Hello,

We sell pool equipment to private owners. Many of them are tired of robots that trail a floating cable, so we want a cordless robotic pool cleaner that crawls over floor and walls, scrubs them, and catches leaves and sand. We plan for 60,000 a year. It should leave the factory at no more than 150 euros.

The usual pool is up to 10 m by 5 m, on average 1.5 m deep and 5 m at the most. One charge must last 1.5 hours and cover all of floor and walls at least once. The pump should move at least 12 cubic metres an hour. The water is chlorinated, at 6 to 40 °C, and the robot will often lie in the sun.

It must stay within 470 mm long, 440 mm wide and 290 mm high, and weigh no more than 9 kg dry. People lift it out before it has drained, so reckon on 180 N at the handle. The debris container must hold at least 2.5 litres and be emptied without tools.

It charges on land, within 8 hours, from our present 30 W inductive head. This has two round studs, 15.5 mm across, 2 mm high and 66 mm apart, with a magnet in each. Its coil lies midway between them, 3 mm above their line. We want no bare contacts and no cable outside.

People may be in the water, so nothing in the robot may exceed 30 V DC. A child's finger (the 8.6 mm test probe) must not reach the pump's blades.

Our dealers must be able to change whatever wears on the pool's surface without opening anything watertight.

Kind regards

**Design reasoning**

**What the pool asks for**

Floor and walls come to 50 + 30 × 1.5 = 95 m². A 250 mm brush moving at 0.155 m/s sweeps 0.25 × 0.155 × 5,400 s = 209 m² on a charge, or 2.2 times the pool. That leaves room for overlap and turns.

Three loads shape the structure: 180 N at the handle, 49 kPa of water at 5 m, and a jammed track or brush. Walls add a fourth demand, since the robot must weigh almost nothing in water.

**Tracks, and no motor for the brush**

Four wheels would need a second gear train, because at the foot of a wall the rear pair must push while the front pair climbs. A track drives both ends from one wheel. The front wheel is the larger, and its lugs reach 16 mm further forward than the brush, so the track meets the wall first.

A brush motor of its own would add a gear motor, two seals and a driver. The cost aim rules that out. Instead the front wheel carries a moulded internal gear of 70 teeth, module 1.5. A 17-tooth pinion drives it, and on the left a 14-tooth pinion takes the brush's motion from it at five times wheel speed.

**Two motors past each other**

Each drive motor is 115 mm long with its plug. Placed end to end, with seats and room to pull the plugs, the pair needs about 248 mm between the box walls. The box has 198 mm there, so the robot would grow to about 446 mm, over the limit. The motors therefore lie past each other. Their pinions stand 60° apart round the wheel axis, which puts the shafts 39.75 mm apart and leaves about 4 mm between the motor cans.

The left wheel needs most. The brush takes an estimated 0.3 N m × 5 = 1.5 N m, and lifting 4 N up a wall takes 4 × 0.0615 = 0.25 N m. The current limit allows 5 N m, or 81 N of pull. The gear then carries 5 / 0.0525 = 95 N. Over 7 mm of engaged width that is 95 / (7 × 1.5 × 0.27) = 34 MPa in the drive pinion's thinned teeth, and about 38 MPa in the brush's 14-tooth pinion if the brush jams. Acetal yields near 50 MPa at 40 °C, but the sum assumes rounded tooth roots, which the model still lacks and needs.

The wheels turn on plastic bushes on two 10 mm stainless axles, which run through both side plates. The TPU tracks are endless and moulded at their running length, with no tensioner. Inner teeth 6.5 mm deep drive them, and the wheels' caps keep them on. Whether they stay in mesh at full pull is to be tested; if not, they must be moulded shorter.

**One dry box**

Three separate motor cans would need three covers and cables between them. One box holds both drive motors, the pump motor, battery and main board, and is tested for leaks once. At 5 m the cover carries 0.049 × 208 × 111.5 = 1,140 N, so box and cover are ribbed mouldings in glass-filled PP. A 3.5 mm cord lies in a groove 2.7 mm deep, squeezed by 23%. Each of the three shafts has two lip seals with grease between them.

The pump motor may lose about 8 W. An aluminium plate spreads this over some 100 cm² of cover, whose 3.5 mm wall costs roughly 9 K.

**Energy below 30 V**

At 58 W, 1.5 hours takes 87 Wh. Five 5 Ah cells hold 90 Wh, which leaves nothing for ageing. Seven reach 29.4 V when full, too near the limit. Six give 108 Wh and 25.2 V.

At 1 A they fill in 5 hours plus the final taper, and draw 25 W. The coil sits behind the rear panel, bedded in resin. On each side of it a cup forms a recess for a stud in front and holds a magnet behind. One jacketed cable runs inside the hull from this panel to a sealed plug on the box.

**Water through the mesh, and out as a jet**

The hull is open to the pool, so a hood round the basket makes the pump draw through the filters, apart from a 6 mm air hole in its roof. Water enters a floor slot, lifts a silicone flap, passes the mesh and reaches a 70 mm axial impeller directly on the motor shaft. At 3,000 rpm it should move about 13.2 m³/h for 0.125 N m, or 39 W; the motor is rated for 0.185 N m.

With the basket out, a hand could reach the impeller from below, since the shroud ends 18.5 mm above the box cover. A ring of 24 fins on the cover therefore stands round the inlet, with slots that narrow to 5.7 mm. They leave about 20 cm² for the water. I estimate that they add 0.5 kPa to the 4 kPa that the pump works against, which takes the flow from 14 to 14 × √(4 / 4.5) = 13.2 m³/h.

The stream leaves through louvres that lean 39° back, so it presses the robot down and also drives it forward. With a friction of 0.5, driving 4 N straight up a wall takes 4 / (0.5 × cos 39° + sin 39°) = 3.9 N of jet. At 13.2 m³/h the thrust would be 5.6 N at the speed in the 24 cm² pump mouth, but only about 3 N if the stream spread evenly over the grille. The true value lies between, helped by suction under the belly. This is the first thing to test, with sand in the basket; if it falls short, the grille must be narrowed.

Closed-cell foam brings the weight in water down to an estimated 4 N. Two floats sit high under the shell and right the robot. A third offsets the battery.

**Shells, handle and basket**

At 60,000 a year nearly every shape is injection moulded. Apart from the smoked PC lid, the outer covers are ASA for the sun. The tub, one of the largest mouldings, is near-black ABS to save cost. Basket frame, rim and floor are PP.

The handle bar is part of the upper shell, closed below by a grip. A lattice inside it stops it twisting, and ribs lead the pull to the front posts.

The basket lifts out under a latched lid that opens to 110°. Its floor swings down for emptying, and its filter panels come out by hand.

**Building and servicing it**

The sealed unit and the rear panel are finished first. The panel and its carrier go onto the tub, followed by the side plates with the axles. The side float and sealed unit drop in, then impeller, hood and shroud. Brush, pinions, wheels and tracks follow from outside, and shell, deck, basket and lid close the top.

To change a track, a dealer prises off the caps. For the brush he also removes the front wheels and draws two stems, and the brush drops out. All of this lies outside the seals.

**Check against the brief**

Size is met at 423 × 396 × 255 mm of 470 × 440 × 290, and mass at 8.1 kg of 9. Run time is met on paper: 108 / 58 = 1.86 hours when new, so 1.5 hours still holds at 81% of capacity. Charging should take 5 hours plus taper, against 8; whether the coil takes up the 25 W and the charger's losses from the 30 W head is to be tested. If not, 0.8 A takes 6.3 hours plus taper. Voltage is met, at 25.2 V in the pack with the coil clamped at 28 V. The studs fit recesses 16 mm across at the floor and 66 mm apart. No contact or cable shows.

The basket meets its target of 2.5 litres with about 3 litres below the rim. Catching sand isn't shown until the mesh's opening is fixed. Tool-free emptying and dealer service are met.

Flow, coverage and wall climbing are to be tested. So is the handle, where I estimate 2.5 mm of bend and 14 MPa at 180 N. Resistance to chlorine, sun and the full temperature range is also to be tested. Chlorine attacks acetal and NBR, and sun attacks ABS, so all acetal parts (gears, wheels, bushes and latch), lip seals and tub may need other materials.

The 5 m depth is to be tested too. The pump motor stands only 1.1 mm from the box's rear wall, and three outside ribs must keep that wall off it. Its bend at 40 °C must be worked out before release, and the ribs deepened if it touches. The pump's lip seals run at 3,000 rpm and will wear, how soon has still to be found; a humidity sensor stops the motors if they leak. It blocks charging too, because charging wet cells can start a fire: the charger runs only while the controller reads the box as dry. The charging coil feeds sensor and controller as well, so this holds even with the pack flat.

The finger target is met: against the 8.6 mm probe, the guard slots narrow to under 6 mm both in the pump's mouth and, for a hand in the empty basket bay, round its inlet. The controller's stop out of water comes on top. The fins round the inlet cost some flow, and jet thrust with it, so the tests of flow and wall climbing have to be run with them in place.

Cost is not costed, so the 150 euros stay open until parts, mouldings and assembly are priced. The shared brush drive, the gear moulded into the wheel, the single dry box and the ABS tub serve it.

design.py (build123d, millimetres) builds the pieces and their assembly, and ends with product, the parts list, where each made piece names the folder of its shop programs. Its other words: bodies: what moves as one, the first standing still; joins: how the copies of a body hold; joints: a tree, each at 0 in the pose drawn; after: joints that move first; holds_by: the pair that keeps a setting, or hand, or load; stops: copies that meet at the end of a range; couples: gears, screws, belts and cables; rolls: how it runs on the floor; springs: their two ends; cables: drawn only; order: each copy with the way it comes from, and how far; show: about six seconds of the product at work; comes_out: pulls right out; along: threaded on before the wire is fixed; in_place: wound, tied or threaded where it sits; limbs: a latch, tab or flap that bends as part of its piece; carries: the load of its use; yearly: how many are made in a year; spec: the ratings, loads, sizes and flows of such a product; drives: what moves each axis. Part 1 of 4:

FILE: design.py
"""Cordless tracked pool cleaner. x to the robot's right, y forward, z up; the origin lies on the floor midway between the axles."""
import functools
import math

from build123d import *


# ---- running gear. Points on the side of the robot are (y, z).
FRONT_AXLE, REAR_AXLE = (157, 67), (-157, 41)
TRACK_X, TRACK_W = 160, 38  # inner edge and width of a track
BELT, LUG, COG = 4, 3.5, 6.5  # track: band, outer lugs, inner teeth
FRONT_R, REAR_R = FRONT_AXLE[1] - BELT - LUG, REAR_AXLE[1] - BELT - LUG  # under the band
LUGS = 48
FRONT_COGS, REAR_COGS = 39, 22  # the wheels' pitch is longer than the track's, whose deep teeth come in on a straight line and part under load
FRONT_TOOTH, REAR_TOOTH, TOOTH_TAPER = 2.8, 2.3, 0.8  # a wheel's tooth at its foot
WHEEL_W, WEB = 33, 3
CAP_TABS, TAB_W, BEAD_Z = 4, 12, 24
MODULE, BACKLASH, GEAR_W = 1.5, 0.3, 8  # wet gears, loose enough for sand
RING_TEETH, DRIVE_TEETH, BRUSH_TEETH = 70, 17, 14
DRIVE_ANGLE = {-1: 135, 1: 195}  # the motors lie past each other, so the pinions stand at two places round the axle
BRUSH_ANGLE = -61.5  # the fins reach 0.9 past the floor; a row that is bent so far bears what the nose weighs in water, and more would lift the tracks
GEAR_X, PIP = TRACK_X - GEAR_W, 0.6  # the pinions float 1 off the wheel's web, and meet it with a pip on their axis
GEAR_BUSH = JOURNAL, BUSH_OD, BUSH_FLANGE, BUSH_L = 12, 14, 20, 9  # plain bushes: bore, outside, flange, length
WHEEL_BUSH, BUSH_GRIP, BUSH_PLAY = (10, 12, 18, 10), 0.08, 0.06  # how much the seats are tight; the bore once pressed in is E10
AXLE_D, AXLE_END, AXLE_GRIP = WHEEL_BUSH[0], 187.5, 0.08  # two stainless axles go through from wheel to wheel
AXLE_SCREW, AXLE_SCREW_L, AXLE_THREAD, AXLE_DRILL = 4, 10, 12, (3.3, 14)
BRUSH_KEY, BRUSH_KEY_L = 10, 14  # flatted ends of the two stems that carry the brush
PLAY = 0.2  # of moulded running fits
HUB_X = (159, 186)  # the ends of a wheel's hub, with a bush in each
BRUSH_D, BRUSH_L, TUBE_D, TUBE_WALL, FINS, FIN_ROWS = 62, 250, 32, 2, 14, 18


def round_axle(teeth, angle):
    reach = MODULE * (RING_TEETH - teeth) / 2
    return FRONT_AXLE[0] + reach * math.cos(math.radians(angle)), FRONT_AXLE[1] + reach * math.sin(math.radians(angle))


DRIVE_AXLE = {side: round_axle(DRIVE_TEETH, angle) for side, angle in DRIVE_ANGLE.items()}
BRUSH_AXLE = round_axle(BRUSH_TEETH, BRUSH_ANGLE)

# ---- screws for plastics, their pilots, clearance holes and bosses
SCREW, SCREW_L, PILOT, CLEAR, BOSS, HEAD_ROOM = 3.9, 16, 3.1, 4.5, 8.5, 9.5
SMALL, SMALL_L, SMALL_PILOT, SMALL_CLEAR, SMALL_BOSS = 2.9, 9.5, 2.3, 3.4, 6.5
PIN, PIN_IN_LID, PIN_IN_BASKET = 3, 2.98, 2.95  # knurled stainless hinge pins, and their holes in PC and in PP

# ---- upper body. A sloping plane is (its height at y = 0, its rise along y).
SEAM = (205, -0.1)  # where lid and deck meet the shell
SKIRT_REAR, SKIRT_FRONT, LIP = (128, -0.255), (120, 0.18), (127, -0.32)  # lower edge of the shell, and the top of its lip
SHELL_WALL, COVER_WALL, GAP = 3, 2.5, 0.5
HEM, HEM_END = 7, 116  # runs on from the lip along the lower edge, up to the fascia
# Right half of the skin of shell and fascia: one row for each rib from the tail to the nose, each from below upward.
SKIN = [
    [(0, -164, 151), (0, -157, 170), (0, -149, 187), (0, -142, 203), (0, -135, 218), (0, -130, 229)],
    [(65, -159, 150), (63, -152, 168), (60, -144, 186), (58, -136, 202), (55, -129, 218), (53, -124, 229)],
    [(115, -149, 148), (111, -142, 165), (107, -134, 183), (103, -126, 200), (98, -117, 217), (94, -111, 229)],
    [(151, -128, 143), (146, -122, 160), (139, -115, 179), (132, -107, 197), (124, -99, 215), (118, -93, 229)],
    [(171, -87, 133), (165, -84, 150), (157, -79, 172), (147, -74, 193), (137, -68, 212), (127, -62, 229)],
    [(178, -27, 118), (175, -25, 135), (167, -23, 160), (157, -19, 184), (144, -15, 206), (126, -11, 229)],
    [(181, 39, 103), (179, 40, 125), (173, 41, 152), (163, 43, 177), (149, 45, 200), (122, 42, 229)],
    [(178, 100, 88), (177, 100, 116), (172, 100, 144), (163, 100, 171), (147, 99, 196), (108, 85, 229)],
    [(162, 159, 74), (163, 155, 108), (160, 149, 143), (150, 141, 175), (130, 127, 200), (88, 101, 229)],
    [(127, 186, 67), (127, 182, 106), (125, 175, 144), (118, 163, 180), (101, 142, 207), (66, 111, 229)],
    [(66, 197, 65), (66, 194, 105), (65, 187, 146), (62, 175, 186), (53, 151, 215), (34, 116, 229)],
    [(0, 199, 64), (0, 197, 105), (0, 190, 147), (0, 178, 188), (0, 154, 218), (0, 117, 229)],
]
SKIN_ENDS = (112, -0.24), (229, 0)
# The same for lid and deck, from the seam up to the outlet.
DOME = [
    [(0, -134, 218), (0, -133, 224), (0, -132, 230), (0, -131, 235), (0, -129, 241), (0, -127, 250)],
    [(55, -128, 218), (50, -127, 224), (43, -127, 229), (35, -127, 234), (28, -126, 241), (23, -124, 251)],
    [(97, -116, 217), (90, -112, 224), (76, -111, 230), (59, -113, 234), (47, -114, 241), (39, -113, 252)],
    [(123, -98, 215), (115, -94, 224), (96, -93, 231), (73, -95, 235), (57, -97, 242), (46, -97, 253)],
    [(136, -68, 212), (126, -67, 222), (104, -68, 230), (79, -72, 236), (61, -75, 244), (48, -77, 255)],
    [(143, -15, 206), (131, -17, 218), (107, -27, 228), (80, -42, 236), (60, -51, 245), (46, -56, 257)],
    [(147, 45, 200), (133, 40, 213), (105, 16, 226), (76, -12, 236), (56, -29, 246), (42, -37, 259)],
    [(143, 103, 195), (128, 92, 207), (98, 52, 223), (67, 10, 236), (48, -12, 246), (36, -21, 261)],
    [(122, 143, 191), (109, 125, 204), (82, 75, 223), (52, 22, 238), (36, -2, 247), (27, -13, 262)],
    [(68, 166, 188), (60, 143, 209), (45, 87, 226), (27, 27, 240), (18, 3, 249), (13, -9, 262)],
    [(0, 170, 188), (0, 147, 213), (0, 90, 228), (0, 29, 241), (0, 4, 249), (0, -8, 262)],
]
DOME_ENDS = SEAM, (263, 0.1)
# Outlines are corners (u, v) or (u, v, radius); both() mirrors a right half.
CROWN = [(30, 200), (30, 255), (-75, 254.5, 420), (-160, 231), (-160, 200)]  # side view of the outlet's top
BAR = [(0, 230), (200, 230), (200, 70), (165, 94), (146, 122, 40), (88, 146, 220), (0, 150)]  # plan of the handle bar
LID_EDGE = [(0, -170), (170, -170), (170, 46), (100, 63, 300), (51, 66, 4), (46.5, 83.5, 1), (0, 83.5)]  # plan, with the tongue
FASCIA = [(0, 76), (100, 78, 200), (133, 84, 10), (141, 128, 14), (166, 144), (140, 172, 110), (85, 192, 200), (0, 195)]  # front view
STEP = [(130, 207), (92, 168, 9), (-40, 190), (-40, 230), (130, 230)]  # side view of the sunk flank behind the handle bar
OPENING = [(0, -125), (106, -120, 22), (106, 30, 6), (90, 34, 3), (90, 165), (0, 165)]  # of the basket bay
SCALLOPS, SCALLOP_D = [(s * 104, -82) for s in (-1, 1)], 28  # let a finger in beside the folded handle of the basket
RECESS = [(0, 146), (48, 148, 150), (76, 153, 16), (77, 215), (0, 215)]  # front view of the hand recess
SCOOP_Y, SCOOP_Z, LEDGE_Z = 116, 196, 210.5  # rear wall of the hand recess; where it meets the deck; floor under the latch
BLANK, BLANK_D = (-114, 90), 32  # closed cable port in the deck
GRILLE = [(0, -122.5), (36, -122.5, 15), (44, -72, 150), (30, -11, 15), (0, -11)]
LOUVRES, LOUVRE_PITCH = 12, 8.6
DUCT = [(0, -121.5), (37, -121.5, 16), (46, -72, 150), (46, 65.2, 6), (0, 65.2)]
LINER, LINER_FRONT = (201, -0.1), 64  # underside of the lid's inner plate; its front edge swings past the deck
LID_SCREWS = [(s * 57, y) for s in (-1, 1) for y in (-8, -73)]
LID_SEAT = 214
LID_HINGE, KNUCKLE_X, KNUCKLE_W, THROAT = (-127.5, 224.5), 20, 8, 2.7
LID_OPEN, LID_STOP_Z = 110, 217.6
LATCH_PIVOT, LATCH_ARM, LATCH_OPEN = (72, 222), (21, 25.5), 14
LATCH = [(0, 84.7), (46.5, 84.7, 1), (43, 110, 6), (0, 111)]
SPRING_Y, SPRING_Z, SPRING_D = 80, (215, 225), 5.5
VENTS, LID_VENTS = [(s * 52, 154) for s in (-1, 1)], [(s * 13, -4) for s in (-1, 1)]
GRIP_SCREWS, GRIP_SEAT = [(s * 30, 160) for s in (-1, 1)], 194
BAR_RIBS = [(0, 150.5, 173), (19, 149.5, 172), (41, 148.5, 171), (63, 146.8, 170), (78, 145.2, 167), (92, 142, 165)]  # x, rear and front y of the nodes of a lattice inside the handle bar
ROOT_RIBS, ROOT_Z = [(92, 142, 174), (124, 160, 181), (157, 126, 175)], 156  # from each front well to the roots of the bar: where each ends, and its lower edge there and at the well
DECK_SCREWS, DECK_SEAT = [(s * 100, 54) for s in (-1, 1)], 199
RECESS_SCREWS, RECESS_SEAT = [(s * 88, 165) for s in (-1, 1)], 165
FASCIA_SCREWS, FASCIA_SEAT = [(s * 106, 168) for s in (-1, 1)], 146
HOOK_X, TUB_LIP = 68, 136  # where the fascia straddles the tub's front wall

# ---- chassis
TUB_X, TUB_REAR, TUB_FRONT, TUB_Z, TUB_WALL, DRAFT = 139, -140, 175.5, 14, 3.5, 1
TUB = [(0, TUB_REAR), (TUB_X, TUB_REAR, 63), (TUB_X, 146, 8), (85, TUB_FRONT, 40), (0, TUB_FRONT)]
KNEE = AXLE_D / 2 + 0.5 + TUB_WALL  # the nose makes room for the brush, and bends round the front axle
TUB_SIDE = [(-170, TUB_Z), (137, TUB_Z, 8), (150, FRONT_AXLE[1] - KNEE - 0.3, 2), (FRONT_AXLE[0] + KNEE, FRONT_AXLE[1] - KNEE, KNEE), (FRONT_AXLE[0] + KNEE + 0.5, 77, 3), (190, 90), (190, 220), (-170, 220)]
AXLE_WAY = AXLE_D + 0.6  # through tub and carrier, which take the axles' load once a knock has bent the side plates so far
# The waist flares out to the shell: (x, y) on the tub's wall and at the shell's edge.
FLARE = [((0, -142), (0, -151)), ((55, -142), (62, -146)), ((100, -137), (108, -136)), ((128, -117), (142, -118)), ((141, -79), (160, -82)),
         ((141, -25), (169, -25)), ((141, 35), (173, 35)), ((141, 95), (168, 95)), ((134, 148), (148, 150)), ((80, 165), (80, 172)), ((0, 165), (0, 172))]
RIB_PITCH, RIB_H, RIB_W = 7.5, 2, 2.4
POSTS, POST_Z = [(s * 123, y) for s in (-1, 1) for y in (-55, 92)], 150  # shell to tub
INTAKE = [(0, -24), (72, -24, 5), (72, 0, 5), (0, 0)]
DRAIN_Y, DRAIN_SCREWS = (-112, -84), [(x, -72) for x in (-60, 0, 60)]
BEARER_X, BEARER_END = 20, -60  # two ribs on bars of the drain grid hold the basket's floor shut against the suction
WEEPS = [(s * x, y) for s in (-1, 1) for x, y in ((112, -112), (122, 72), (45, 122))]  # flood and drain the hull round the well
PLATE_X, PLATE_FACE, PLATE_WALL, PLATE_FRONT_R, PLATE_REAR_R, WELL_R = 143.5, 157, 3, 58, 32.5, 61
PLATE_RECESS = [(90, 16, 1), (50, 62, 28), (-128, 30, 2), (-128, 16, 2)]
PLATE_SCREWS = [(-74, 68), (10, 82), (72, 68), (116, 77)]
PLATE_SPIGOT, PLATE_PEG, PEG_D = 18, (-72, 30), 10  # a side plate is centred in the tub's wall at its drive pinion, and clocked by a peg in a slot
NOSE_RIBS, NOSE_RING = (BRUSH_ANGLE, -10, 40, 90, *DRIVE_ANGLE.values(), 245), 41  # behind the front wheel: angles, and the radius of their ring
PANEL = [(0, 65), (67, 65, 9), (113, 4), (113, -10), (141, -10), (141, 77, 14), (83, 145, 16), (0, 145)]  # rear view
PANEL_SIDE = [(-174.3, 162), (-193.2, 65, 80), (-194, 21, 26), (-150, -3), (-60, -3), (-60, 162)]
PANEL_WALL, PANEL_LEAN = 3.5, 11
PANEL_FACE = Plane((0, -186, 102), (1, 0, 0), (0, -math.cos(math.radians(PANEL_LEAN)), math.sin(math.radians(PANEL_LEAN))))
BUTTON, BUTTON_D = (-66, 0), 26  # on the panel's face
LAMPS, LAMP = [(-66, 20), (-35, 0), (-25, 0), (-15, 0)], (7, 3.6)
CUPS, CUP_D = [(18, 0), (84, 0)], 19
COIL, COIL_D = (51, 3), 38
POD, POD_DEPTH = [(0, -22), (104, -22, 6), (104, -1, 6), (79, 28, 6), (0, 28)], 28  # dry room behind the panel
POD_WALL, GLUE_LINE, POTTING_Z = 2.3, 0.15, -6
PANEL_BOARD_Z, PANEL_BOARD_SCREWS = -12, [(-84, -14), (-46, 20), (-2, 20), (-2, -14), (-46, -14)]
POD_GLAND, PANEL_SOCKET, COIL_SOCKET, PORT_D = (-92, -9), (-79, -1), (-5, 3), 25
BUTTON_FLOOR, BUTTON_MAGNET, BUTTON_MAGNET_Z = -9.2, (5, 3), -5.5
PANEL_SCREWS, PANEL_SEAT = [(s * x, y) for s in (-1, 1) for x, y in ((120, -24), (70, 35.5))], -14.5
CARRIER_END, BULGE = -103, [(-188, 75), (-186, 22, 38), (-120, 16), (-120, 75)]
CARRIER_GATE = (120, 36)
CARRIER_SCREWS = [(s * 45, z) for s in (-1, 1) for z in (30, 135)]

# ---- sealed motor unit
BOX = [(0, 45), (104, 45, 9.5), (104, 156.5, 9.5), (0, 156.5)]  # at its rim
BOX_Z, BOX_TOP, BOX_WALL = 22, 130, 3.5
COVER_Z, COVER_RIBS = BOX_TOP + BOX_WALL, ((-30, 30), (104, 134))  # along and across; low, to leave the way to the impeller open
COVER_BEAMS, BEAM_H = (-102.5, -56, 0, 56, 102.5), 10.5  # high ribs: the outer ones hold the ends down on the seal, the others keep the pump motor upright
BOX_RIBS, BOX_RIB_H = (-30, 0, 30), 10  # outside the rear wall, which they keep off the pump motor in deep water
BOX_SIDE = [(20, BOX_Z), (133, BOX_Z, 6), (175, 160), (20, 160)]
CORD, GROOVE_W, GROOVE_DEEP, FLANGE = 3.5, 4.4, 2.7, 6.5  # a soft O-ring cord, squeezed by 23% where the cover lies on the rim
BOX_SCREWS = [(x, y) for x in (-85, -30, 30, 85) for y in (35, 166.5)] + [(s * 114, y) for s in (-1, 1) for y in (62, 147)]
BOX_FEET, BOX_GATE = [(s * x, y) for s in (-1, 1) for x, y in ((14, 58), (88, 118))], (0, 90)
BOX_PINS, BOX_PIN_D, BOX_PIN_L = [(s * 88, 60) for s in (-1, 1)], 5, 4.2  # locate the unit in the tub: one in a hole, one in a slot
SHAFT, SHAFT_FLAT, SHAFT_HEX, SEAL_OD, SEAL_W = 8, 7, 7, 16, 5  # lip seals 8 x 16 x 5, two on each shaft, with grease between them
MOTOR_D, GEARBOX_L, CAN_L, ENCODER_L, MOTOR_SHAFT_L, FLAT_L = 36, 39.5, 57, 14, 38, 16
SPIGOT_D, SPIGOT_H, MOTOR_PCD, MOTOR_SCREW, MOTOR_SCREW_L, SEAT_T, SPOT_FACE = 22, 2.5, 28, 3, 10, 4, 1
SEAT_KEY = 3  # a rib on the wall lets the motor's seat in one way round only
PUMP, PUMP_D, PUMP_L, PUMP_SHAFT_L = (0, 72), 42, 80, 38
SPREADER, SPREADER_T = (-24, 85, 52, 149, 5), 1.5  # its outline under the cover
PUMP_Z = BOX_TOP - SPREADER_T
IMPELLER_D, IMPELLER_Z, TIP_GAP = 70, PUMP_Z + PUMP_SHAFT_L - FLAT_L, 1
BLADES, BLADE_SPAN, BLADE_PITCH = 3, 40, 40  # at 3000 rpm about 13.2 m3/h against 4 kPa, for 0.105 N m; the seals take 0.02 more
SHROUD_Z, SHROUD_SCREWS = 152, [(s * 46, 80) for s in (-1, 1)]
MOUTH_X, MOUTH_Y = 41.25, (33, 66)  # of the shroud; as wide open as the duct that follows, 24 cm2
GUARD_PITCH, VANE = 7, 1.75  # vanes across the mouth leave slots under 5.6, too close for a small child's finger
INLET_FINS, INLET_FIN, INLET_FIN_R = 24, 2, (28, 33)  # round the impeller's inlet: number, thickness at the foot, inner and outer end; the slots narrow to 5.7
BATTERY, BATTERY_AT, BATTERY_Z = (68, 47, 82), (-64, 74.2), 27.5
PAD, PAD_SINK = (50, 36, 3), 0.5  # foam under and over the pack, squeezed by a third
BAY_TOP, BAY_WALL, HOLDER, HOLDER_D = 94, 2.4, (-62, 70), 24  # the wall round the pack, and the ring under the cover that holds it down
BOARD, BOARD_AT, BOARD_Z, BOARD_T = (70, 92), (61, 100), BOX_TOP - 8, 1.6
BOARD_HOLES = [(sx * 30.5, sy * 41.5) for sx in (-1, 1) for sy in (-1, 1)]
SOCKETS = {"battery": (-16, -39), "pump": (16, -39), "panel": (29, 2), "left": (15, 39), "right": (-15, 39)}  # on the main board
BOX_SOCKET, PLUG_WAY, PLUG_Z, PLUG_L = (-80, 92), (-0.6, -0.8, 0), COVER_Z + 23, 30
RELIEF_VALVE = (-75.5, 119)
FLOAT_Z = (POST_Z + 2, 190)
SIDE_FLOAT_X, SIDE_FLOAT_Z = (-132.5, -110.2), (50, POST_Z)

# ---- filter well. The hull is open to the pool; the well lets the pump draw through the basket only.
WELL = [(0, -131), (86, -131, 8), (109.2, -107.8, 8), (109.2, 45.5, 3), (69.5, 45.5, 3), (69.5, 115.8, 24), (0, 115.8)]  # at its foot
WELL_TOP, WELL_WALL, WELL_GAP, COLLAR_GAP = 174, 2.5, 0.15, 0.6
WELL_SCREWS, WELL_SEAT, FIN_ANGLE = [(s * 118, -80) for s in (-1, 1)], 33, 38.5
WELL_BLEED, RIM_LAP = (-56, 100), 2.4  # lets the air out from under the roof; how far the basket's rim laps over the collar and shuts it

# ---- filter basket
BASKET_X, BASKET_Y, BASKET_Z, BASKET_TOP, BASKET_WALL = 98, (-117, 23), 32.5, 180, 2.2
BASKET = [(0, BASKET_Y[0]), (BASKET_X, BASKET_Y[0], 10), (BASKET_X, BASKET_Y[1], 10), (0, BASKET_Y[1])]  # at its top
CHAMFER = 21  # of the frame's corners, under the rim's screws
BASKET_MID = sum(BASKET_Y) / 2
RIM_SCREWS = [(s * (BASKET_X - 6.5), y) for s in (-1, 1) for y in (BASKET_Y[0] + 6.5, BASKET_Y[1] - 6.5)]
WINDOW_Z, MULLION, WINDOW_LONG, WINDOW_SHORT = (47, 170), 7, 140, 84
MESH, FILTER_T, FILTER_LIFT = 0.5, 2.9, 2.8  # a panel comes out when it is pushed up so far and its foot is swung in
FINGER_L, FINGER_T = 22, 1.8  # two springy fingers on its top edge reach the rim, and give way to 3 N
PLEATS, PLEAT_H, TRAY = 25, 9.5, 8  # of the fine filter in the long walls: height to the sharp corners, and depth of its frame
LEDGE, TAB_R = 10.5, 6
HANDLE_PIVOT, HANDLE_REACH, HANDLE_X, HANDLE_T = (-36, BASKET_TOP + 9), 83, (86, 95), 10
FLOOR_HINGE, FLOOR_LUG, CHIMNEY_Z = (BASKET_Y[0] + 5, BASKET_Z - 4.5), (60, 70), 66
CATCH_W, CATCH_OUT, CATCH_OPEN = 32, 3, 9  # the floor's snap: how wide, how far ahead of the basket, how far a thumb bends it
FLAP_SCREWS = [(s * 45, INTAKE[0][1] - 4.5) for s in (-1, 1)]
FLAP_T = 1.5  # the inlet flap bridges its slot under a basket full of water


# ======================================================================= sketches and features used throughout

def tan(degrees):
    return math.tan(math.radians(degrees))


def height(plane, y):
    return plane[0] + plane[1] * y


def spot(axis, u, v, w):
    """The point (u, v) of a sketch that lies square to an axis, at w along it."""
    return Vector({"x": (w, u, v), "y": (u, w, v), "z": (u, v, w)}[axis])


def both(half):
    """A whole outline from its right half. A corner on the middle line stays only if the outline turns there."""
    middle = [k for k, other in ((0, 1), (-1, -2)) if half[k][1] != half[other][1]]
    right = [half[0] + (300,)] * (0 in middle) + half[1:-1] + [half[-1] + (300,)] * (-1 in middle)
    return right + [(-p[0], *p[1:]) for p in half[-2:0:-1]]


def rect(u0, u1, v0, v1, radius=0):
    return [(u0, v0, radius), (u1, v0, radius), (u1, v1, radius), (u0, v1, radius)]


def outline(axis, corners, at, inset=0.0):
    """A closed sketch of lines and corner radii, drawn in by inset."""
    points = [Vector(c[0], c[1]) for c in corners]
    turn = math.copysign(1, sum(a.cross(b).Z for a, b in zip(points, points[1:] + points[:1])))
    bends = []
    for k, corner in enumerate(corners):
        come, go = (points[k] - points[k - 1]).normalized(), (points[(k + 1) % len(points)] - points[k]).normalized()
        normals = Vector(-come.Y - go.Y, come.X + go.X) * turn
        tip, convex = points[k] + normals * (inset / (1 + come.dot(go))), math.copysign(1, come.cross(go).Z * turn)
        radius = max(corner[2] - convex * inset, 0.3) if len(corner) > 2 and corner[2] else 0
        half = math.acos(min(come.dot(go), 1)) / 2
        crest = tip + normals.normalized() * (convex * radius * (1 / math.cos(half) - 1))
        bends.append([spot(axis, p.X, p.Y, at) for p in (tip - come * (radius * math.tan(half)), crest, tip + go * (radius * math.tan(half)))])
    edges = []
    for k, (bend, following) in enumerate(zip(bends, bends[1:] + bends[:1])):
        assert (following[0] - bend[2]).dot(spot(axis, *tuple(points[(k + 1) % len(points)] - points[k])[:2], 0)) > 0, f"radii overlap after {corners[k]}"
        if (bend[0] - bend[2]).length > 1e-6:
            edges.append(Edge.make_three_point_arc(*bend))
        edges.append(Edge.make_line(bend[2], following[0]))
    return Wire(edges)


def prism(axis, corners, start, end, draft=0.0, inset=0.0):
    """An outline extruded along an axis from start to end; it narrows on the way by the draft."""
    first = outline(axis, corners, start, inset)
    if not draft:
        return Solid.extrude(Face(first), spot(axis, 0, 0, end - start))
    return Solid.make_loft([first, outline(axis, corners, end, inset + abs(end - start) * tan(draft))], ruled=True)


def rod(axis, at, d, start, end, draft=0.0):
    """A round boss or hole, d across at start."""
    base, length = Plane(spot(axis, *at, start), z_dir=spot(axis, 0, 0, end - start)), abs(end - start)
    return Solid.make_cone(d / 2, d / 2 - length * tan(draft), length, base) if draft else Solid.make_cylinder(d / 2, length, base)


def pilot(axis, at, d, mouth, floor):
    """The cored hole for a screw that forms its own thread."""
    return rod(axis, at, d + 0.1, mouth, floor, 0.6)


def rib(axis, corners, at, thick):
    """An upright rib, square to axis, that thins toward its top."""
    foot, top = min(c[1] for c in corners), max(c[1] for c in corners)
    plan = rect(at - thick / 2, at + thick / 2, -300, 300) if axis == "x" else rect(-300, 300, at - thick / 2, at + thick / 2)
    return inside(prism(axis, corners, at - thick, at + thick), prism("z", plan, foot - 0.5, top + 0.5, 0.6))


def block(x0, x1, y0, y1, z0, z1):
    return prism("z", rect(x0, x1, y0, y1), z0, z1)


def under(plane, shift=0.0):
    """All that lies under a sloping plane."""
    return prism("x", [(-300, -50), (300, -50), (300, height(plane, 300) + shift), (-300, height(plane, -300) + shift)], -300, 300)


def one(shapes):
    """The result of a cut or a join as one shape."""
    solids = [s for shape in (shapes if isinstance(shapes, list) else [shapes]) for s in shape.solids()]
    return solids[0] if len(solids) == 1 else Compound(solids)


def inside(shape, *others):
    for other in others:
        shape = one(shape.intersect(other))
    return shape


def without(shape, *others):
    return one(shape.cut(*others))


def joined(shape, *others):
    return one(shape.fuse(*others))


def cut(*shapes):
    add(list(shapes), mode=Mode.SUBTRACT)


def keep(shape):
    add(shape, mode=Mode.INTERSECT)


def turned(profile):
    """A body of revolution about z from its corners (r, z)."""
    return Solid.revolve(Face(outline("y", profile, 0)), 360, Axis.Z)


def seat(d, start, end, land):
    """The hole for a press fit, about z: straight over its land, then drafted, with a lead-in at both ends."""
    r = d / 2
    return turned([(0, start - 1), (r + 0.5, start - 1), (r + 0.5, start), (r + 0.1, start + 0.5), (r, land[0]), (r, land[1]), (r + 0.1, end - 0.5), (r + 0.5, end), (r + 0.5, end + 1), (0, end + 1)])


def on_axle(side, axle, x, angle=0.0):
    """Places a piece on a cross axle, x from the middle, with its z outward."""
    return Plane((side * x, *axle), (0, math.cos(math.radians(angle)), math.sin(math.radians(angle))), (side, 0, 0)).location


def lofted(rows, ruled=False):
    """A symmetric solid through rings; rows holds the right half's points, rib by rib."""
    rings = []
    for points in zip(*rows):
        ways = [Vector((points[1] - points[0]).length, 0, 0), Vector(-(points[-1] - points[-2]).length, 0, 0)]
        halves = [[Vector(side * p.X, p.Y, p.Z) for p in points] for side in (1, -1)]
        rings.append(Wire([Edge.make_spline(half, [w * side for w in ways], parameters=list(range(len(half))), scale=False) for half, side in zip(halves, (1, -1))]))
    return Solid.make_loft(rings, ruled)


def sculpted(table, ends, insets):
    """The skin through a table of ribs, drawn in by an inset for each rib. Its first and last ring lie in the planes of ends."""
    net = [[Vector(x, y, height(ends[k > 0], y) if k in (0, len(row) - 1) else z) for k, (x, y, z) in enumerate(row)] for row in table]
    flipped = lambda row: [Vector(-p.X, p.Y, p.Z) for p in row]
    rows = []
    for before, row, after, inset in zip([flipped(net[1])] + net, net, net[1:] + [flipped(net[-2])], insets):
        rows.append([])
        for k, p in enumerate(row):
            up = sum(((b - a).normalized() for a, b in zip(row[max(k - 1, 0):k + 1], row[max(k - 1, 0) + 1:k + 2])), Vector())
            normal = up.cross((after[k] - p).normalized() + (p - before[k]).normalized()).normalized()
            if k in (0, len(row) - 1):
                level = Vector(0, -ends[k > 0][1], 1).normalized()
                normal = normal - level * normal.dot(level)
                normal = normal / normal.dot(normal)
            rows[-1].append(p + normal * inset)
    return lofted(rows)


# ======================================================================= upper body

@functools.cache
def skin(inset=0.0):
    return sculpted(SKIN, SKIN_ENDS, [inset] * len(SKIN))


@functools.cache
def dome(inset=0.0):
    return inside(sculpted(DOME, DOME_ENDS, [inset] * len(DOME)), crown(inset))


def crown(inset=0.0):
    return joined(prism("x", CROWN, -200, 200, inset=inset), block(-200, 200, -150, 200, 150, 230 - inset), block(-200, 200, 0, 200, 150, 255 - inset))


def below_skirt(shift=0.0):
    """All that lies under the shell's lower edge."""
    dip = (SKIRT_REAR[0] - SKIRT_FRONT[0]) / (SKIRT_FRONT[1] - SKIRT_REAR[1])
    side = [(-300, -50), (300, -50), (300, height(SKIRT_FRONT, 300)), (dip, height(SKIRT_REAR, dip), 50), (-300, height(SKIRT_REAR, -300))]
    return prism("x", side, -300, 300, inset=-shift)


def fascia_place(inset=0.0):
    return prism("y", both(FASCIA), 100, 260, 0.6, inset - 0.8)


def under_fascia():
    """Under the fascia's tips, where the core leaves the shell."""
    x, z = FASCIA[4]
    return prism("z", rect(-x - 1.4, x + 1.4, 100, 200), z, z - 10, -DRAFT)


def shell_form(inset=0.0):
    """The shell as a solid: up to the seam, and on over the handle bar."""
    return inside(skin(inset), joined(under(SEAM, -inset), prism("z", both(BAR), 240, 150, -DRAFT, inset=inset + 0.4)))


def hand_way():
    return prism("y", both([(0, 170), (84, 170), (84, SCOOP_Z - 4.5), (55, SCOOP_Z + 2, 60), (0, SCOOP_Z + 2)]), 120, 156)


def knuckle(x0, x1, foot):
    y, z = LID_HINGE
    return prism("x", [(y - 4.8, foot), (y + 4.8, foot), (y + 4.2, z + 4.2, 4.1), (y - 4.2, z + 4.2, 4.1)], x0, x1)


def clip_slot(x0, x1):
    """Each knuckle is a clip, open upward. Both hold 160 N; pressed past its stop with 6 N, the lid comes out unharmed and snaps in again."""
    y, z = LID_HINGE
    half = [(1, -8.5), (0.8, 0), (THROAT / 2, 0), (THROAT / 2, 1.8), (2.4, 5)]
    return joined(prism("x", [(y + u, z + v) for u, v in half + [(-u, v) for u, v in half[::-1]]], x0, x1), rod("x", LID_HINGE, PIN + PLAY, x0, x1))


def hanging_rib(a, b, knee=0):
    """A rib under the shell, whose lower edge runs from a to b, level past the knee."""
    run = math.dist(a[:2], b[:2])
    side = [(0, a[2]), *[(knee, b[2])] * bool(knee), (run, b[2]), (run, 222), (0, 222)]
    web = inside(prism("y", side, -2, 2), prism("z", rect(-1, run + 1, -0.85, 0.85), min(a[2], b[2]) - 0.5, 223, -0.5))
    return Plane((*a[:2], 0), (b[0] - a[0], b[1] - a[1], 0), (0, 0, 1)) * web


def handle_ribs(s):
    """They keep the bar from twisting and lead its pull to the posts. The grip's rim bears on the lattice."""
    ribs, (x, y) = [], POSTS[3]
    for (x0, *ys0), (x1, *ys1) in zip(BAR_RIBS, BAR_RIBS[1:]):
        low = SCOOP_Z + (2.1 if x0 < BAR_RIBS[3][0] else -2.5)
        ribs += [hanging_rib((s * x0, ys0[k], low), (s * x1, ys1[1 - k], low)) for k in (0, 1)]
    ribs += [hanging_rib((s * x, y, ROOT_Z), (s * u, v, w), 30) for u, v, w in ROOT_RIBS]
    return ribs + [hanging_rib((s * x1, ys1[0] - 1, ROOT_RIBS[0][2]), (s * x1, ys1[1] + 2, SCOOP_Z - 4))]


def make_shell():
    flank = sculpted(SKIN, SKIN_ENDS, [-1, -1, -1, -1, -1, -0.6, 0.7, 1.5, 1.5, 1.5, 1.5, 1.5])
    with BuildPart() as shell:
        add(shell_form())
        add(inside(skin(-0.8), below_skirt(HEM), block(-200, 200, -200, HEM_END, 0, 200)))
        add(inside(skin(-1.8), under(LIP)))
        cut(without(prism("x", STEP, -200, 200), flank, block(-130, 130, -60, 200, 150, 250)))
        cut(shell_form(SHELL_WALL))
        cut(below_skirt(), inside(skin(SHELL_WALL - 1.3), under(LIP, -2.5)))
        cut(fascia_place(-GAP / 2), under_fascia())
        cut(without(prism("z", both(OPENING), 170, 230), prism("z", both(BAR), 160, 240, inset=-1.5)), hand_way())
        cut(*[rod("z", at, SCALLOP_D, 205, 230) for at in SCALLOPS])
        cut(*[prism("z", rect(x - 3, x + 3, y - 1.7, y + 1.7, 1), 205, 230) for x, y in VENTS])
        add(inside(joined(*handle_ribs(-1), *handle_ribs(1)), shell_form(1.7)))
        # wells for the screws into the tub's posts, and bosses for the deck and the grip
        add([inside(rod("z", at, 14, POST_Z, 220, -DRAFT), under(SEAM, -1)) for at in POSTS])
        cut(*[rod("z", at, HEAD_ROOM, POST_Z + 3, 225, -DRAFT) for at in POSTS], *[rod("z", at, CLEAR, POST_Z - 1, POST_Z + 4) for at in POSTS])
        add([rod("z", at, BOSS, DECK_SEAT - 1, DECK_SEAT - SCREW_L - 1, 0.5) for at in DECK_SCREWS])
        cut(*[rod("z", at, 26, DECK_SEAT, DECK_SEAT + 5, -DRAFT) for at in DECK_SCREWS], *[pilot("z", at, PILOT, DECK_SEAT + 1, DECK_SEAT - SCREW_L + 1) for at in DECK_SCREWS])
        add([inside(rod("z", at, BOSS, GRIP_SEAT, 225, -0.5), skin(1)) for at in GRIP_SCREWS])
        cut(*[pilot("z", at, PILOT, GRIP_SEAT - 1, GRIP_SEAT + 13.8) for at in GRIP_SCREWS])
        # slotted tabs for the fascia's screws
        add([inside(prism("z", rect(x - 7, x + 7, FASCIA_SEAT - COVER_WALL, FASCIA_SEAT), z - 6, 220, -0.5, 6 * tan(0.5)), skin(1)) for x, z in FASCIA_SCREWS])
        cut(*[prism("y", [(x - 2.4, z - 7), (x + 2.4, z - 7), (x + 2.1, z + 2.1, 2), (x - 2.1, z + 2.1, 2)], FASCIA_SEAT - 4, FASCIA_SEAT + 1) for x, z in FASCIA_SCREWS])
        # the rim is let down where the lid's edge swings, and carries the knuckles
        add(without(inside(block(-82, 82, -145, -115, 213, 216.4), skin(1)), prism("z", both(OPENING), 170, 230)))
        cut(prism("y", [(-78, 220), (-66, 215.7), (66, 215.7), (78, 220)], -145, -115))
        add([knuckle(s * KNUCKLE_X - KNUCKLE_W / 2, s * KNUCKLE_X + KNUCKLE_W / 2, 215) for s in (-1, 1)])
        cut(clip_slot(-40, 40))
        add(block(-6, 6, -135.6, -133, 215, LID_STOP_Z))  # stop of the lid
    return shell.part


def hook_slot():
    """The two faces of the slot over the tub's front wall."""
    outer = tub_wall(TUB_FRONT, TUB_LIP)
    return outer - TUB_WALL - 0.8, outer + 0.6


def make_fascia():
    (rear, front), z = hook_slot(), TUB_LIP + 0.5
    hook = [(rear - 7, z + 10), (200, z + 10), (200, 92), (front, 100), (front, z), (rear, z), (rear, z - 5), (rear - 1.5, z - 7.5), (rear - 7, z - 7.5)]
    with BuildPart() as fascia:
        add(inside(skin(), fascia_place(GAP / 2)))
        cut(skin(COVER_WALL))
        cut(prism("y", both(RECESS), 100, 260))
        add([inside(prism("x", hook, x - 2, x + 2), prism("y", rect(x - 1.2, x + 1.2, 80, 160), 196, 160, 0.55), skin(1)) for x in (-HOOK_X, HOOK_X)])
        # bosses for the shell and the hand recess
        add([inside(rod("y", at, BOSS, FASCIA_SEAT + 0.04, 200, -0.5), skin(1)) for at in FASCIA_SCREWS])
        add([inside(rod("y", at, SMALL_BOSS, RECESS_SEAT, 200, -0.5), skin(1)) for at in RECESS_SCREWS])
        cut(*[inside(pilot("y", at, PILOT, FASCIA_SEAT - 1, 180), skin(COVER_WALL + 0.2)) for at in FASCIA_SCREWS])
        cut(*[pilot("y", at, SMALL_PILOT, RECESS_SEAT - 1, RECESS_SEAT + 9) for at in RECESS_SCREWS])
    return fascia.part


def recess_form(inset=0.0):
    side = [(SCOOP_Y, 230), (SCOOP_Y, 152, 34), (230, 141), (230, 230)]
    return inside(prism("y", both(RECESS), 195, 100, 1.5, inset - COVER_WALL - 0.3), prism("x", side, -100, 100, inset=inset - COVER_WALL))


def make_hand_recess():
    with BuildPart() as recess:
        add(recess_form())
        for x, z in RECESS_SCREWS:
            add(prism("y", rect(*sorted((x + math.copysign(6, x), x - math.copysign(17, x))), z - 5, z + 5, 3), RECESS_SEAT - COVER_WALL, RECESS_SEAT))
            add(prism("y", rect(*sorted((x * 0.82, x * 0.93)), z - 5, z + 5), RECESS_SEAT - 1, 190, DRAFT))
            cut(rod("y", (x, z), SMALL_CLEAR, 150, 170))
        cut(recess_form(COVER_WALL))
        cut(prism("y", [(-100, SCOOP_Z - 0.3), (100, SCOOP_Z - 0.3), (100, 250), (-100, 250)], 100, 143), prism("x", [(143, 183), (250, 180), (250, 250), (143, 250)], -100, 100))
        keep(skin(COVER_WALL + 0.3))
    return recess.part


def grip_form(inset=0.0):
    belly = [(-70, 230), (-70, GRIP_SEAT + 1), (0, 174, 200), (70, GRIP_SEAT + 1), (70, 230)]
    plan = [(0, 153.5), (62, 150.8, 4), (62, 164, 4), (0, 170)]
    return inside(prism("y", belly, 140, 180, inset=inset), prism("z", both(plan), SCOOP_Z + 2 + inset, 170, 3, inset))


def make_grip():
    """Closes the handle bar from below, where the fingers pull."""
    with BuildPart() as grip:
        add(grip_form())
        cut(grip_form(2))
        add([inside(rod("z", at, 15, GRIP_SEAT, 170, -DRAFT), grip_form(1)) for at in GRIP_SCREWS])
        cut(*[rod("z", at, 8.5, GRIP_SEAT - 3, 170, -DRAFT) for at in GRIP_SCREWS], *[rod("z", at, CLEAR, 190, 200) for at in GRIP_SCREWS])
    return grip.part


def deck_hollows(outset=0.0):
    """The bed of the latch, and the scoop in front of it."""
    bed = prism("z", both([(0, 40), (55, 40), (49, 125), (0, 125)]), LEDGE_Z - outset, 250, -3, -outset)
    scoop = prism("z", both([(0, SCOOP_Y), (76, SCOOP_Y, 16), (80, 175), (0, 175)]), 180, 250, -3, 0.8 - outset)
    return joined(bed, scoop)


def deck_plan(inset=0.0):
    rear = [(0, 250), (190, 250), (190, 41.5), (100, 63.6, 300), (0, 69)]
    return prism("z", both(rear), 240, 180, -0.6, inset + 0.4)


def deck_form(inset=0.0):
    return inside(without(dome(inset), deck_hollows(inset), blank(inset)), deck_plan(inset))


def below_deck(shift=0.0):
    return joined(under(SEAM, 0.05 + shift), block(-90, 90, 100, 200, 150, SCOOP_Z + shift), block(-48, 48, 40, 75, 150, LEDGE_Z - COVER_WALL + shift - 0.1))


def blank(outset=0.0):
    """The dimple round the closed cable port."""
    r = BLANK_D / 2
    return Plane((*BLANK, 213), z_dir=(-0.42, 0.17, 0.89)) * turned([(0, -1.8 - outset), (8, -2.1 - outset, 12), (r - 3.5 - outset / 2, -5 - outset), (r - 2 + outset / 2, -5 - outset), (r + 7 + outset * 1.3, 6), (0, 6)])


def make_deck():
    with BuildPart() as deck:
        add(deck_form())
        cut(deck_form(COVER_WALL))
        cut(below_deck(), prism("z", both(BAR), 240, 150, -DRAFT, inset=-0.2))
        # tabs under the lid for its two screws, and windows for the latch's hooks
        add([without(prism("z", rect(x - 8, x + 8, y - 6, 70, 3), DECK_SEAT, DECK_SEAT + 3), deck_plan(1.5)) for x, y in DECK_SCREWS])
        cut(*[rod("z", at, CLEAR, 190, 210) for at in DECK_SCREWS])
        cut(*[block(*sorted((s * (LATCH_ARM[0] - 1), s * (LATCH_ARM[1] + 1))), LATCH_PIVOT[0] + 1, LATCH_PIVOT[0] + 11, 200, 215) for s in (-1, 1)])
    return deck.part


def make_lid():
    with BuildPart() as lid:
        add(inside(dome(), prism("z", both(LID_EDGE), 180, 270, inset=GAP / 2)))
        cut(dome(COVER_WALL))
        cut(under(SEAM, GAP), prism("z", both(GRILLE), 228, 270, inset=-0.15))
        cut(*[prism("z", rect(x - 3.5, x + 3.5, y - 1.5, y + 1.5, 1), 245, 260) for x, y in LID_VENTS])  # at its highest point, for the air
        # bosses for the inner plate; lugs for the hinge pins and the latch; a seat for its spring
        add([inside(rod("z", at, BOSS, LID_SEAT, 260, -0.5), dome(1)) for at in LID_SCREWS])
        cut(*[inside(pilot("z", at, PILOT, LID_SEAT - 1, 250), dome(COVER_WALL + 0.2)) for at in LID_SCREWS])
        for s in (-1, 1):
            for x in (KNUCKLE_X - KNUCKLE_W / 2 - 2.3, KNUCKLE_X + KNUCKLE_W / 2 + 2.3):
                add(inside(prism("z", rect(s * x - 2, s * x + 2, -135, LID_HINGE[0] + 3.1), LID_HINGE[1] - 4, 240, -0.5), dome(1)))
            cut(block(s * KNUCKLE_X - KNUCKLE_W / 2 - 0.3, s * KNUCKLE_X + KNUCKLE_W / 2 + 0.3, -140, LID_HINGE[0] + 5, 210, LID_HINGE[1] + 6.8))
            x = s * (LATCH_ARM[0] - 2.3)
            add(inside(prism("z", rect(x - 1.9, x + 1.9, LATCH_PIVOT[0] - 4, LATCH_PIVOT[0] + 4), LATCH_PIVOT[1] - 4, 240, -0.5), dome(1)))
        cut(*[rod("x", LID_HINGE, PIN_IN_LID, s * (KNUCKLE_X - 8), s * 90) for s in (-1, 1)], rod("x", LATCH_PIVOT, PIN_IN_LID, -30, 30))
        add(inside(prism("z", rect(-0.8, 0.8, -135, LID_HINGE[0] + 2.5), LID_HINGE[1], 240, -0.5), dome(1)))  # behind the stop
        add(inside(rod("z", (0, SPRING_Y), SPRING_D + 0.5, SPRING_Z[1], 240), dome(1)))
        add(rod("z", (0, SPRING_Y), 3.8, SPRING_Z[1] + 1, SPRING_Z[1] - 2.5, 5))
    return lid.part


# ======================================================================= chassis

def tub_wall(size, z):
    """Where a drafted wall of the tub stands at height z."""
    return size + math.copysign((z - TUB_Z) * tan(DRAFT), size)


def skirt(y):
    return max(height(SKIRT_REAR, y), height(SKIRT_FRONT, y))

def flare(inset=0.0, rim=None):
    """The waist's flare as a solid; rim is the inset at the shell's edge, where the ribs run out."""
    rows, edge = [], [Vector(*e) for _, e in FLARE]
    for (on_wall, at_edge), before, after in zip(FLARE, [Vector(-edge[1].X, edge[1].Y)] + edge, edge[1:] + [Vector(-edge[-2].X, edge[-2].Y)]):
        wall, reach = Vector(*on_wall), Vector(*at_edge) - Vector(*on_wall)
        inward = Vector(before.Y - after.Y, after.X - before.X).normalized()
        z = skirt(at_edge[1])
        steps = [(-12, 0), (-3, 0), (0, 0.3), (0, 0.65), (0, 1), (1, 1)]
        levels = [60, z - 23, z - 8.5, z - 2.5, z + 0.5, 215]
        points = [wall + reach * share - inward * out + Vector(0, 0, level) for (out, share), level in zip(steps, levels)]
        row = []
        for k, p in enumerate(points):
            ways = [(b - a).normalized() for a, b in zip(points[max(k - 1, 0):k + 1], points[max(k - 1, 0) + 1:k + 2])]
            normals = [(inward * w.Z - Vector(0, 0, 1) * w.dot(inward)).normalized() for w in ways]
            mitre = (normals[0] + normals[1]) / (1 + normals[0].dot(normals[1])) if len(ways) == 2 else inward
            row.append(p + mitre * (rim if rim is not None and k > 3 else inset))
        rows.append(row)
    return inside(lofted(rows, ruled=True), block(-200, 200, -200, 136 - inset, 70, 205))


def tub_walls(inset=0.0):
    return inside(prism("z", both(TUB), TUB_Z - 1, 200, -DRAFT, inset + tan(DRAFT)), prism("x", TUB_SIDE, -200, 200, inset=inset))


@functools.cache
def tub_form(inset=0.0):
    return joined(tub_walls(inset), flare(inset))


def waist_ribs():
    """Tapered ribs at an even pitch round the flanks and the tail."""
    path = outline("z", both([(0, TUB_REAR), (TUB_X, TUB_REAR, 63), (TUB_X, 10), (0, 10)]), 0)
    path = Wire([e for e in path.edges() if e.center().Y < 9])
    count = round(path.length / RIB_PITCH)
    ribs = []
    for k in range(count):
        at, way = path.position_at((k + 0.5) / count), path.tangent_at((k + 0.5) / count)
        out = Vector(way.Y, -way.X) * math.copysign(1, Vector(way.Y, -way.X).dot(at + Vector(0, 30)))
        foot = 142 if abs(at.X) < 66 else 103.5 + 0.178 * at.Y if at.Y > -85 else 78  # the carrier and the side plates cover the rest
        top = skirt(at.Y) + 8
        wide = RIB_W + 1.8
        narrow = wide - 2 * (top - foot) * tan(0.6)
        rib = prism("x", [(-narrow / 2, foot), (narrow / 2, foot), (wide / 2, top), (-wide / 2, top)], -1, 40)
        ribs.append(Plane(at, x_dir=out) * rib)
    return inside(Compound(ribs), joined(tub_walls(-RIB_H), flare(-RIB_H, rim=0.6)))


def above_tub(drop=0.0):
    return without(block(-250, 250, -250, 250, 100, 260), inside(below_skirt(3 - drop), joined(block(-260, 260, -260, 142 - drop, 0, 260), block(-260, 260, 0, 260, 0, TUB_LIP - drop))))


def drain_slots():
    return [prism("z", rect(x - 8, x + 8, y, y + 12.5, 2), 5, 25) for x in range(-70, 71, 20) for y in (DRAIN_Y[0], DRAIN_Y[1] - 12.5)]


def post_vent(x, y):
    """Lets the air out of the top of a hollow post."""
    way = math.copysign(1, y)
    return prism("z", rect(x - 3, x + 3, *sorted((y + way * 4.6, y + way * 14))), POST_Z - 14, POST_Z - 28, 3.5)


def oblong(axis, at, d, play, start, end):
    """A slot for a pin of diameter d, which is free by play along the sketch's first axis."""
    return prism(axis, rect(at[0] - (d + play) / 2, at[0] + (d + play) / 2, at[1] - d / 2, at[1] + d / 2, d / 2 - 0.2), start, end)


def side_holes(s, start, end):
    """Through a side wall of the tub: for the side plate's screws, spigot and peg."""
    return [*[rod("x", at, CLEAR, s * start, s * end) for at in PLATE_SCREWS], rod("x", DRIVE_AXLE[s], PLATE_SPIGOT + PLAY, s * start, s * end), oblong("x", PLATE_PEG, PEG_D + PLAY, 1.4, s * start, s * end)]


def axle_way(s, end):
    return rod("x", FRONT_AXLE, AXLE_WAY + 0.7, s * 98, s * end, -0.5)


def make_tub():
    floor = TUB_Z + TUB_WALL
    with BuildPart() as tub:
        add(joined(tub_form(), *waist_ribs().solids()))
        add([rod("x", FRONT_AXLE, 2 * KNEE - 1.2, s * TUB_X, s * 100, -0.55) for s in (-1, 1)])  # sleeves round the front axle
        cut(tub_form(TUB_WALL), above_tub())
        # inside, all: hollow posts for the shell, tied to the wall
        for x, y in POSTS:
            add([rod("z", (x, y), 20, floor - 1, POST_Z - 15, DRAFT), rod("z", (x, y), BOSS + 0.3, POST_Z - 16, POST_Z, 0.5)])
            add(rib("y", rect(x, math.copysign(TUB_X - 1, x), floor - 1, 60), y, 2.4))
        cut(*[rod("z", at, 15, TUB_Z - 1, POST_Z - 18, DRAFT) for at in POSTS], *[pilot("z", at, PILOT, POST_Z + 1, POST_Z - 15) for at in POSTS], *[post_vent(*at) for at in POSTS])
        # the intake's throat, and ribs that carry and centre the basket
        add(prism("z", both(INTAKE), floor - 1, BASKET_Z - 2.55, DRAFT, -2.5))
        cut(prism("z", both(INTAKE), TUB_Z - 1, BASKET_Z, DRAFT))
        for s in (-1, 1):
            for y in (-90, -30):
                add(rib("y", [(s * 82, floor - 1), (s * 106.3, floor - 1), (s * 103.5, 48), (s * 100, 48), (s * 98, BASKET_Z - 2.5), (s * 82.3, BASKET_Z - 2.5)], y, 2.4))
            add(rib("x", [(-128, floor - 1), (BEARER_END, floor - 1), (BEARER_END - 0.3, BASKET_Z - 2.5), (-116.3, BASKET_Z - 2.5), (-116.5, BASKET_Z + 4), (-119.5, 48), (-123, 48)], s * BEARER_X, 2.4))
            add(rib("x", [(16, floor - 1), (33, floor - 1), (29, 48), (25.5, 48), (23, BASKET_Z - 2.5), (16.3, BASKET_Z - 2.5)], s * 60, 2.4))
        # drain grid, with bosses for its flap
        cut(*drain_slots())
        add([rod("z", at, SMALL_BOSS, floor - 1, TUB_Z + 11, 0.5) for at in DRAIN_SCREWS])
        cut(*[pilot("z", at, SMALL_PILOT, TUB_Z - 1, TUB_Z + 9) for at in DRAIN_SCREWS])
        cut(*[rod("z", at, 10, TUB_Z - 1, floor + 1) for at in (*WEEPS, BOX_GATE)])
        # bosses for the well, and a sill that shuts it under the motor unit
        add([rod("z", at, BOSS + 0.3, floor - 1, WELL_SEAT, 0.6) for at in WELL_SCREWS])
        cut(*[pilot("z", at, PILOT, WELL_SEAT + 0.5, floor - 0.8) for at in WELL_SCREWS])
        add([prism("z", rect(-101, 101, 48, 50.4), floor - 1, BOX_Z - WELL_GAP, 0.6), *box_fins(floor - 1, BOX_Z - WELL_GAP, 2.4)])
        # seats of the motor unit, with the screws' heads sunk, and those of its two pins
        add([rod("z", at, 15, floor - 1, BOX_Z - 1, 5) for at in BOX_FEET] + [rod("z", at, 11.5, floor - 1, BOX_Z - 1, 5) for at in BOX_PINS])
        cut(*[oblong("z", at, BOX_PIN_D + PLAY, play, TUB_Z - 1, BOX_Z) for at, play in zip(BOX_PINS, (0, 1.2))])
        cut(*[rod("z", at, HEAD_ROOM, TUB_Z - 1, BOX_Z - 4, 3) for at in BOX_FEET], *[rod("z", at, CLEAR, TUB_Z, BOX_Z) for at in BOX_FEET])
        # holes in the walls: side plates, front axle, carrier, the panel's cable
        cut(*[hole for s in (-1, 1) for hole in (*side_holes(s, 135, 150), axle_way(s, 150))])
        cut(*[rod("y", at, CLEAR, -130, -150) for at in CARRIER_SCREWS], rod("y", tub_port(), PORT_D, -125, -150))
    return tub.part


def tub_port():
    return POD_GLAND[0], round(PANEL_FACE.from_local_coords((*POD_GLAND, -POD_DEPTH - 22)).Z)


def make_drain_flap():
    """Suction shuts it; it drops open when the robot is lifted out."""
    with BuildPart() as flap:
        with BuildSketch():
            with Locations((0, (DRAIN_Y[0] + DRAIN_SCREWS[0][1] + 3) / 2)):
                RectangleRounded(166, DRAIN_SCREWS[0][1] - DRAIN_Y[0] + 11, 4)
            with Locations(*DRAIN_SCREWS):
                Circle(SMALL_CLEAR / 2, mode=Mode.SUBTRACT)
        extrude(amount=1.5)
    return flap.part


def hull(front_r, rear_r):
    """Angles, top and bottom, at which the outline that wraps circles about both axles turns from arc to line."""
    run, rise = FRONT_AXLE[0] - REAR_AXLE[0], FRONT_AXLE[1] - REAR_AXLE[1]
    slope, spread = math.atan2(rise, run), math.asin((front_r - rear_r) / math.hypot(run, rise))
    return slope + spread + math.pi / 2, slope - spread - math.pi / 2


def wrap(front_r, rear_r, x):
    """That outline as a sketch at x."""
    top, bottom = hull(front_r, rear_r)
    at = lambda centre, r, a: Vector(x, centre[0] + r * math.cos(a), centre[1] + r * math.sin(a))
    front, rear = [at(FRONT_AXLE, front_r, a) for a in (bottom, 0, top)], [at(REAR_AXLE, rear_r, a) for a in (top, math.pi, bottom)]
    return Wire([Edge.make_three_point_arc(*front), Edge.make_line(front[2], rear[0]), Edge.make_three_point_arc(*rear), Edge.make_line(rear[2], front[0])])


def plate_form(s, inset=0.0):
    """The side plate as a solid: its face, less the well of the front wheel and the long recess."""
    start, lean = PLATE_X - 2 * bool(inset), tan(2)
    body = Solid.make_loft([wrap(PLATE_FRONT_R - inset - (x - PLATE_X) * lean, PLATE_REAR_R - inset - (x - PLATE_X) * lean, s * x) for x in (start, PLATE_FACE - inset)], ruled=True)
    well = rod("x", FRONT_AXLE, 2 * (WELL_R + inset), s * (PLATE_X + (3 if not inset else -3 if inset > 2 else 1.5)), s * 170, -2)
    return without(body, well, prism("x", PLATE_RECESS, s * (PLATE_FACE - 5 - inset), s * 162, -15, -inset))


def side_plate(s):
    """It places the two axles and the pinions. The axles take the wheels' tilt themselves, and hold the plate's nose and tail square."""
    hub, boss, root = HUB_X[0] - 1.3, GEAR_X - 1.3, PLATE_X + PLATE_WALL - 0.5
    with BuildPart() as plate:
        add(plate_form(s))
        cut(plate_form(s, PLATE_WALL))
        # hubs of the axles, seats of the bushes, spigot, peg, screw bosses and ribs
        add([rod("x", FRONT_AXLE, AXLE_D + 6, s * hub, s * root, -DRAFT), rod("x", REAR_AXLE, AXLE_D + 6, s * hub, s * (PLATE_FACE - 1), -DRAFT)])
        add(rod("x", REAR_AXLE, AXLE_D + 5.4, s * PLATE_X, s * (PLATE_FACE - 1), -DRAFT))
        add([rod("x", axle, BUSH_FLANGE, s * boss, s * root, -DRAFT) for axle in (DRIVE_AXLE[s], BRUSH_AXLE)])
        add(on_axle(s, DRIVE_AXLE[s], 0) * turned([(0, root), (0, TUB_X - 2), (PLATE_SPIGOT / 2 - 0.6, TUB_X - 2), (PLATE_SPIGOT / 2 - 0.05, TUB_X - 1.3), (PLATE_SPIGOT / 2 + 0.03, root)]))
        add(on_axle(s, PLATE_PEG, 0) * turned([(3, PLATE_FACE - 7), (3.15, TUB_X - 3), (PEG_D / 2 - 0.6, TUB_X - 3), (PEG_D / 2 - 0.08, TUB_X - 2.3), (PEG_D / 2 + 0.05, PLATE_FACE - 7)]))
        gusset = rib("y", [(6, 0), (NOSE_RING, 0), (NOSE_RING, 4), (22, 4.3), (6, 11)], 0, 1.9)
        add([on_axle(s, FRONT_AXLE, root, angle) * gusset for angle in NOSE_RIBS])
        add(on_axle(s, FRONT_AXLE, root) * turned([(NOSE_RING - 0.95, 0), (NOSE_RING + 0.95, 0), (NOSE_RING + 0.85, 4.4), (NOSE_RING - 0.85, 4.4)]))
        (first, level), (last, _) = PLATE_SCREWS[0], PLATE_SCREWS[2]
        tail = (first + REAR_AXLE[0]) / 2
        walls = [rect(y - 0.95, y + 0.95, 0, 130) for y in (REAR_AXLE[0], tail, *[y for y, _ in PLATE_SCREWS[:3]])] + [rect(tail, last, level - 0.95, level + 0.95)]
        add([inside(prism("x", wall, s * PLATE_FACE, s * (PLATE_X + 0.3), 0.55), plate_form(s, 1)) for wall in walls])
        for y, z in PLATE_SCREWS:
            end = PLATE_FACE - 1 if y < FRONT_AXLE[0] - WELL_R else PLATE_FACE
            add(without(rod("x", (y, z), BOSS, s * end, s * (TUB_X - 1), -0.5 if y > 100 else 0.5), tub_walls()))
            cut(pilot("x", (y, z), PILOT, s * TUB_X, s * (PLATE_FACE - 2)))
        cut(*[on_axle(s, axle, 0) * seat(AXLE_D - AXLE_GRIP, PLATE_X, hub, (PLATE_X + 3, hub - 3.5)) for axle in (FRONT_AXLE, REAR_AXLE)])
        cut(*[on_axle(s, axle, 0) * seat(BUSH_OD - BUSH_GRIP, start, boss, (PLATE_X + 1, boss - 1.5)) for axle, start in ((DRIVE_AXLE[s], TUB_X - 2), (BRUSH_AXLE, PLATE_X))])
        cut(rod("x", PLATE_PEG, 6.1, s * (PLATE_FACE - 8), s * TUB_X, -0.6))
    return plate.part


def make_axle():
    """Bright bar, h9, pressed through both side plates."""
    r = AXLE_D / 2
    with BuildPart() as axle:
        add(turned([(0, -AXLE_END), (r - 0.5, -AXLE_END), (r, 0.5 - AXLE_END), (r, AXLE_END - 0.5), (r - 0.5, AXLE_END), (0, AXLE_END)]))
        cut(*[rod("z", (0, 0), d, s * (AXLE_END + 1), s * (AXLE_END - deep)) for s in (-1, 1) for d, deep in ((AXLE_SCREW, AXLE_THREAD), AXLE_DRILL)])
    return axle.part


def make_left_plate():
    return side_plate(-1)


def make_right_plate():
    return side_plate(1)


def panel_body(inset=0.0):
    """All that lies ahead of the rear panel's face."""
    return prism("x", PANEL_SIDE, -200, 200, inset=inset)


def on_panel(shape):
    return PANEL_FACE * shape


def carrier_form(inset=0.0):
    hood = inside(prism("y", both(PANEL), -198, -95, -DRAFT, inset + 0.5), panel_body(PANEL_WALL + 0.15 + inset), prism("x", [(-220, 9.5), (-90, 7.5), (-90, 200), (-220, 200)], -200, 200, inset=inset + 1))
    return joined(hood, inside(prism("x", BULGE, -120, 120, inset=inset + RIB_H), prism("y", rect(-108, 108, 0, 72), -200, -95)))
